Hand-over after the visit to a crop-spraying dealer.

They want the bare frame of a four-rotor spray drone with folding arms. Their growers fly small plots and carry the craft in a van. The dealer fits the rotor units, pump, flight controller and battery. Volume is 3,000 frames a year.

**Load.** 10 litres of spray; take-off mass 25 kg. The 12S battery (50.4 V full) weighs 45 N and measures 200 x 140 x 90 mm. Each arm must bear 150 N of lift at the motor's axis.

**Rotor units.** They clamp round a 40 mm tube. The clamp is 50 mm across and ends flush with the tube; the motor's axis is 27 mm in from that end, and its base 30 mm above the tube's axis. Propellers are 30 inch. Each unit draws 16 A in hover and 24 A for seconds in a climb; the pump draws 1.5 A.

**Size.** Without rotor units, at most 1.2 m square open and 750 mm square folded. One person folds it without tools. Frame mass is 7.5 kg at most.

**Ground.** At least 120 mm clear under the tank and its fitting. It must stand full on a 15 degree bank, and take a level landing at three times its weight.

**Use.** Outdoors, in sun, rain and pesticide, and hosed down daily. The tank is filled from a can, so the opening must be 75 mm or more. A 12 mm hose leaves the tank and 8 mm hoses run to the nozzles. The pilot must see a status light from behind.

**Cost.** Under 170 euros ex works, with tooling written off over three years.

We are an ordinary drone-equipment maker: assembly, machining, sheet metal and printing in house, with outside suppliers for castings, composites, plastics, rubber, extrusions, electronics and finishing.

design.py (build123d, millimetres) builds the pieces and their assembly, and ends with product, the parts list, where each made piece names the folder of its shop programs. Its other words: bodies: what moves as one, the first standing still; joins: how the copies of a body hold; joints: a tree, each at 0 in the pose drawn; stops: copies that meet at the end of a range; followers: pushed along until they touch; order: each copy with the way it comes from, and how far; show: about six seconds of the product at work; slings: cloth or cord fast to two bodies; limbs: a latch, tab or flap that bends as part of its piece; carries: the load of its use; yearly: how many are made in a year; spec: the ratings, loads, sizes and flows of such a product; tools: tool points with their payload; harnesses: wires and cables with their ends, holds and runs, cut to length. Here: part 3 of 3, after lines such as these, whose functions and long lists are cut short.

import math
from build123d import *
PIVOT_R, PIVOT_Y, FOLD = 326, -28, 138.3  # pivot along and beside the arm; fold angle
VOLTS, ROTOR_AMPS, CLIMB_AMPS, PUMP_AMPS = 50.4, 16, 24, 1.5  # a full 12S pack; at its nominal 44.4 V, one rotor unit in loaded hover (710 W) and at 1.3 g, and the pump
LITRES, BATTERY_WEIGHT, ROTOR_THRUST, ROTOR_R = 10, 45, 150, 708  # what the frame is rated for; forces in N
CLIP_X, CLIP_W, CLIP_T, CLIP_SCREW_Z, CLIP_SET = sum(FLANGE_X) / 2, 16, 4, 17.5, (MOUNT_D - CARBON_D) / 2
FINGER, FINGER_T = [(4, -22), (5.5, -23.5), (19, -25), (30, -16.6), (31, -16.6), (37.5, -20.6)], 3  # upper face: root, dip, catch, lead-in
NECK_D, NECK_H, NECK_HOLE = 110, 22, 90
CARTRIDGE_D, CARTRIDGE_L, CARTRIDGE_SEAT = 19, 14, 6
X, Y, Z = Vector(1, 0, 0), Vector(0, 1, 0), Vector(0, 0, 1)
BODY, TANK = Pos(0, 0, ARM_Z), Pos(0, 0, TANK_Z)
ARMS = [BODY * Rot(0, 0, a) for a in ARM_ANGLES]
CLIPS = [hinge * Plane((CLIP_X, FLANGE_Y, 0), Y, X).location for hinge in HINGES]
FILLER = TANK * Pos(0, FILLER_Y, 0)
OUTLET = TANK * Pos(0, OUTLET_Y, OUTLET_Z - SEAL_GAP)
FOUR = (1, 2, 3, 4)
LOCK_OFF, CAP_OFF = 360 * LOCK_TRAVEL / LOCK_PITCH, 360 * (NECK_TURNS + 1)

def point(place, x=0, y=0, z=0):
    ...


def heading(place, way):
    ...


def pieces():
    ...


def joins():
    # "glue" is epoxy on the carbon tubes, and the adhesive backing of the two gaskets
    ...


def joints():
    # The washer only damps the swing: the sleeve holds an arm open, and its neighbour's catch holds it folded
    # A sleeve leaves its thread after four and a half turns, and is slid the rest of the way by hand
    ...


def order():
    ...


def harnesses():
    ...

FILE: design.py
product = {
    "name": "Agricultural spray drone frame, four folding arms, 10 litres",
    "yearly": 3000,
    "pieces": pieces(),
    "bodies": {"frame": ["Body-1"], **{f"arm {k}": [f"Swing hinge-{k}", f"Carbon tube-{k}", f"Arm pin-{k}"] for k in FOUR}, **{f"sleeve {k}": [f"Lock sleeve-{k}"] for k in FOUR},
               "filler cap": ["Filler cap-1", "Cap seal-1", "Vent button-1", "Vent valve-1"], "outlet cap": ["Outlet cap-1", "Outlet seal-1", "Hose cartridge-1"]},
    "joins": joins(),
    "joints": joints(),
    "stops": [{"joint": f"fold {k}", "at": 0, "between": [f"Swing hinge-{k}", f"Fixed hinge-{k}"]} for k in FOUR]
    + [{"joint": f"fold {k % 4 + 1}", "at": FOLD, "between": [f"Carbon tube-{k % 4 + 1}", f"Fixed hinge-{k}"]} for k in FOUR],
    "limbs": [{"name": f"catch {k}", "of": f"Stowage clip-{k}", "box": [[FINGER[1][0], -35, -CLIP_W], [42, -15, CLIP_W]], "at": point(clip, FINGER[1][0], FINGER[1][1] - FINGER_T / 2),
               "axis": heading(clip, -Z), "range": [0, 7.9]} for k, clip in zip(FOUR, CLIPS)],
    "followers": [{"joint": f"catch {k}", "between": [f"catch {k}", f"Carbon tube-{k % 4 + 1}"], "toward": -1} for k in FOUR],
    "slings": [["Tether-1", "frame", "filler cap"]],
    "harnesses": harnesses(),
    "order": order(),
    "show": [{"move": {f"lock {k}": LOCK_OFF for k in FOUR}, "seconds": 1}, {"move": {f"fold {k}": FOLD for k in FOUR}, "seconds": 2},
             {"move": {f"fold {k}": 0 for k in FOUR}, "seconds": 2}, {"move": {f"lock {k}": 0 for k in FOUR}, "seconds": 1},
             {"move": {"filler": CAP_OFF}, "seconds": 0.8}, {"move": {"filler": 0}, "seconds": 0.8}],
    "tools": [{"on": "Tank-1", "at": point(TANK), "payload_kg": LITRES}],
    "carries": [{"on": ["Tank-1"], "newtons": 10 * LITRES}, {"on": ["Battery plate-1"], "newtons": BATTERY_WEIGHT}],
    "spec": {"size": [1075, 1075, None], "grams": 6000, "volts": VOLTS, "use": "outdoor, wet",
             "loads": [{"on": f"Carbon tube-{k}", "newtons": ROTOR_THRUST, "way": [0, 0, 1], "at": point(arm, ROTOR_R)} for k, arm in zip(FOUR, ARMS)],
             "flows": [{"of": "water", "in": point(FILLER, z=NECK_H - 5), "out": point(OUTLET, z=-CARTRIDGE_SEAT), "bore": 8}]},
}
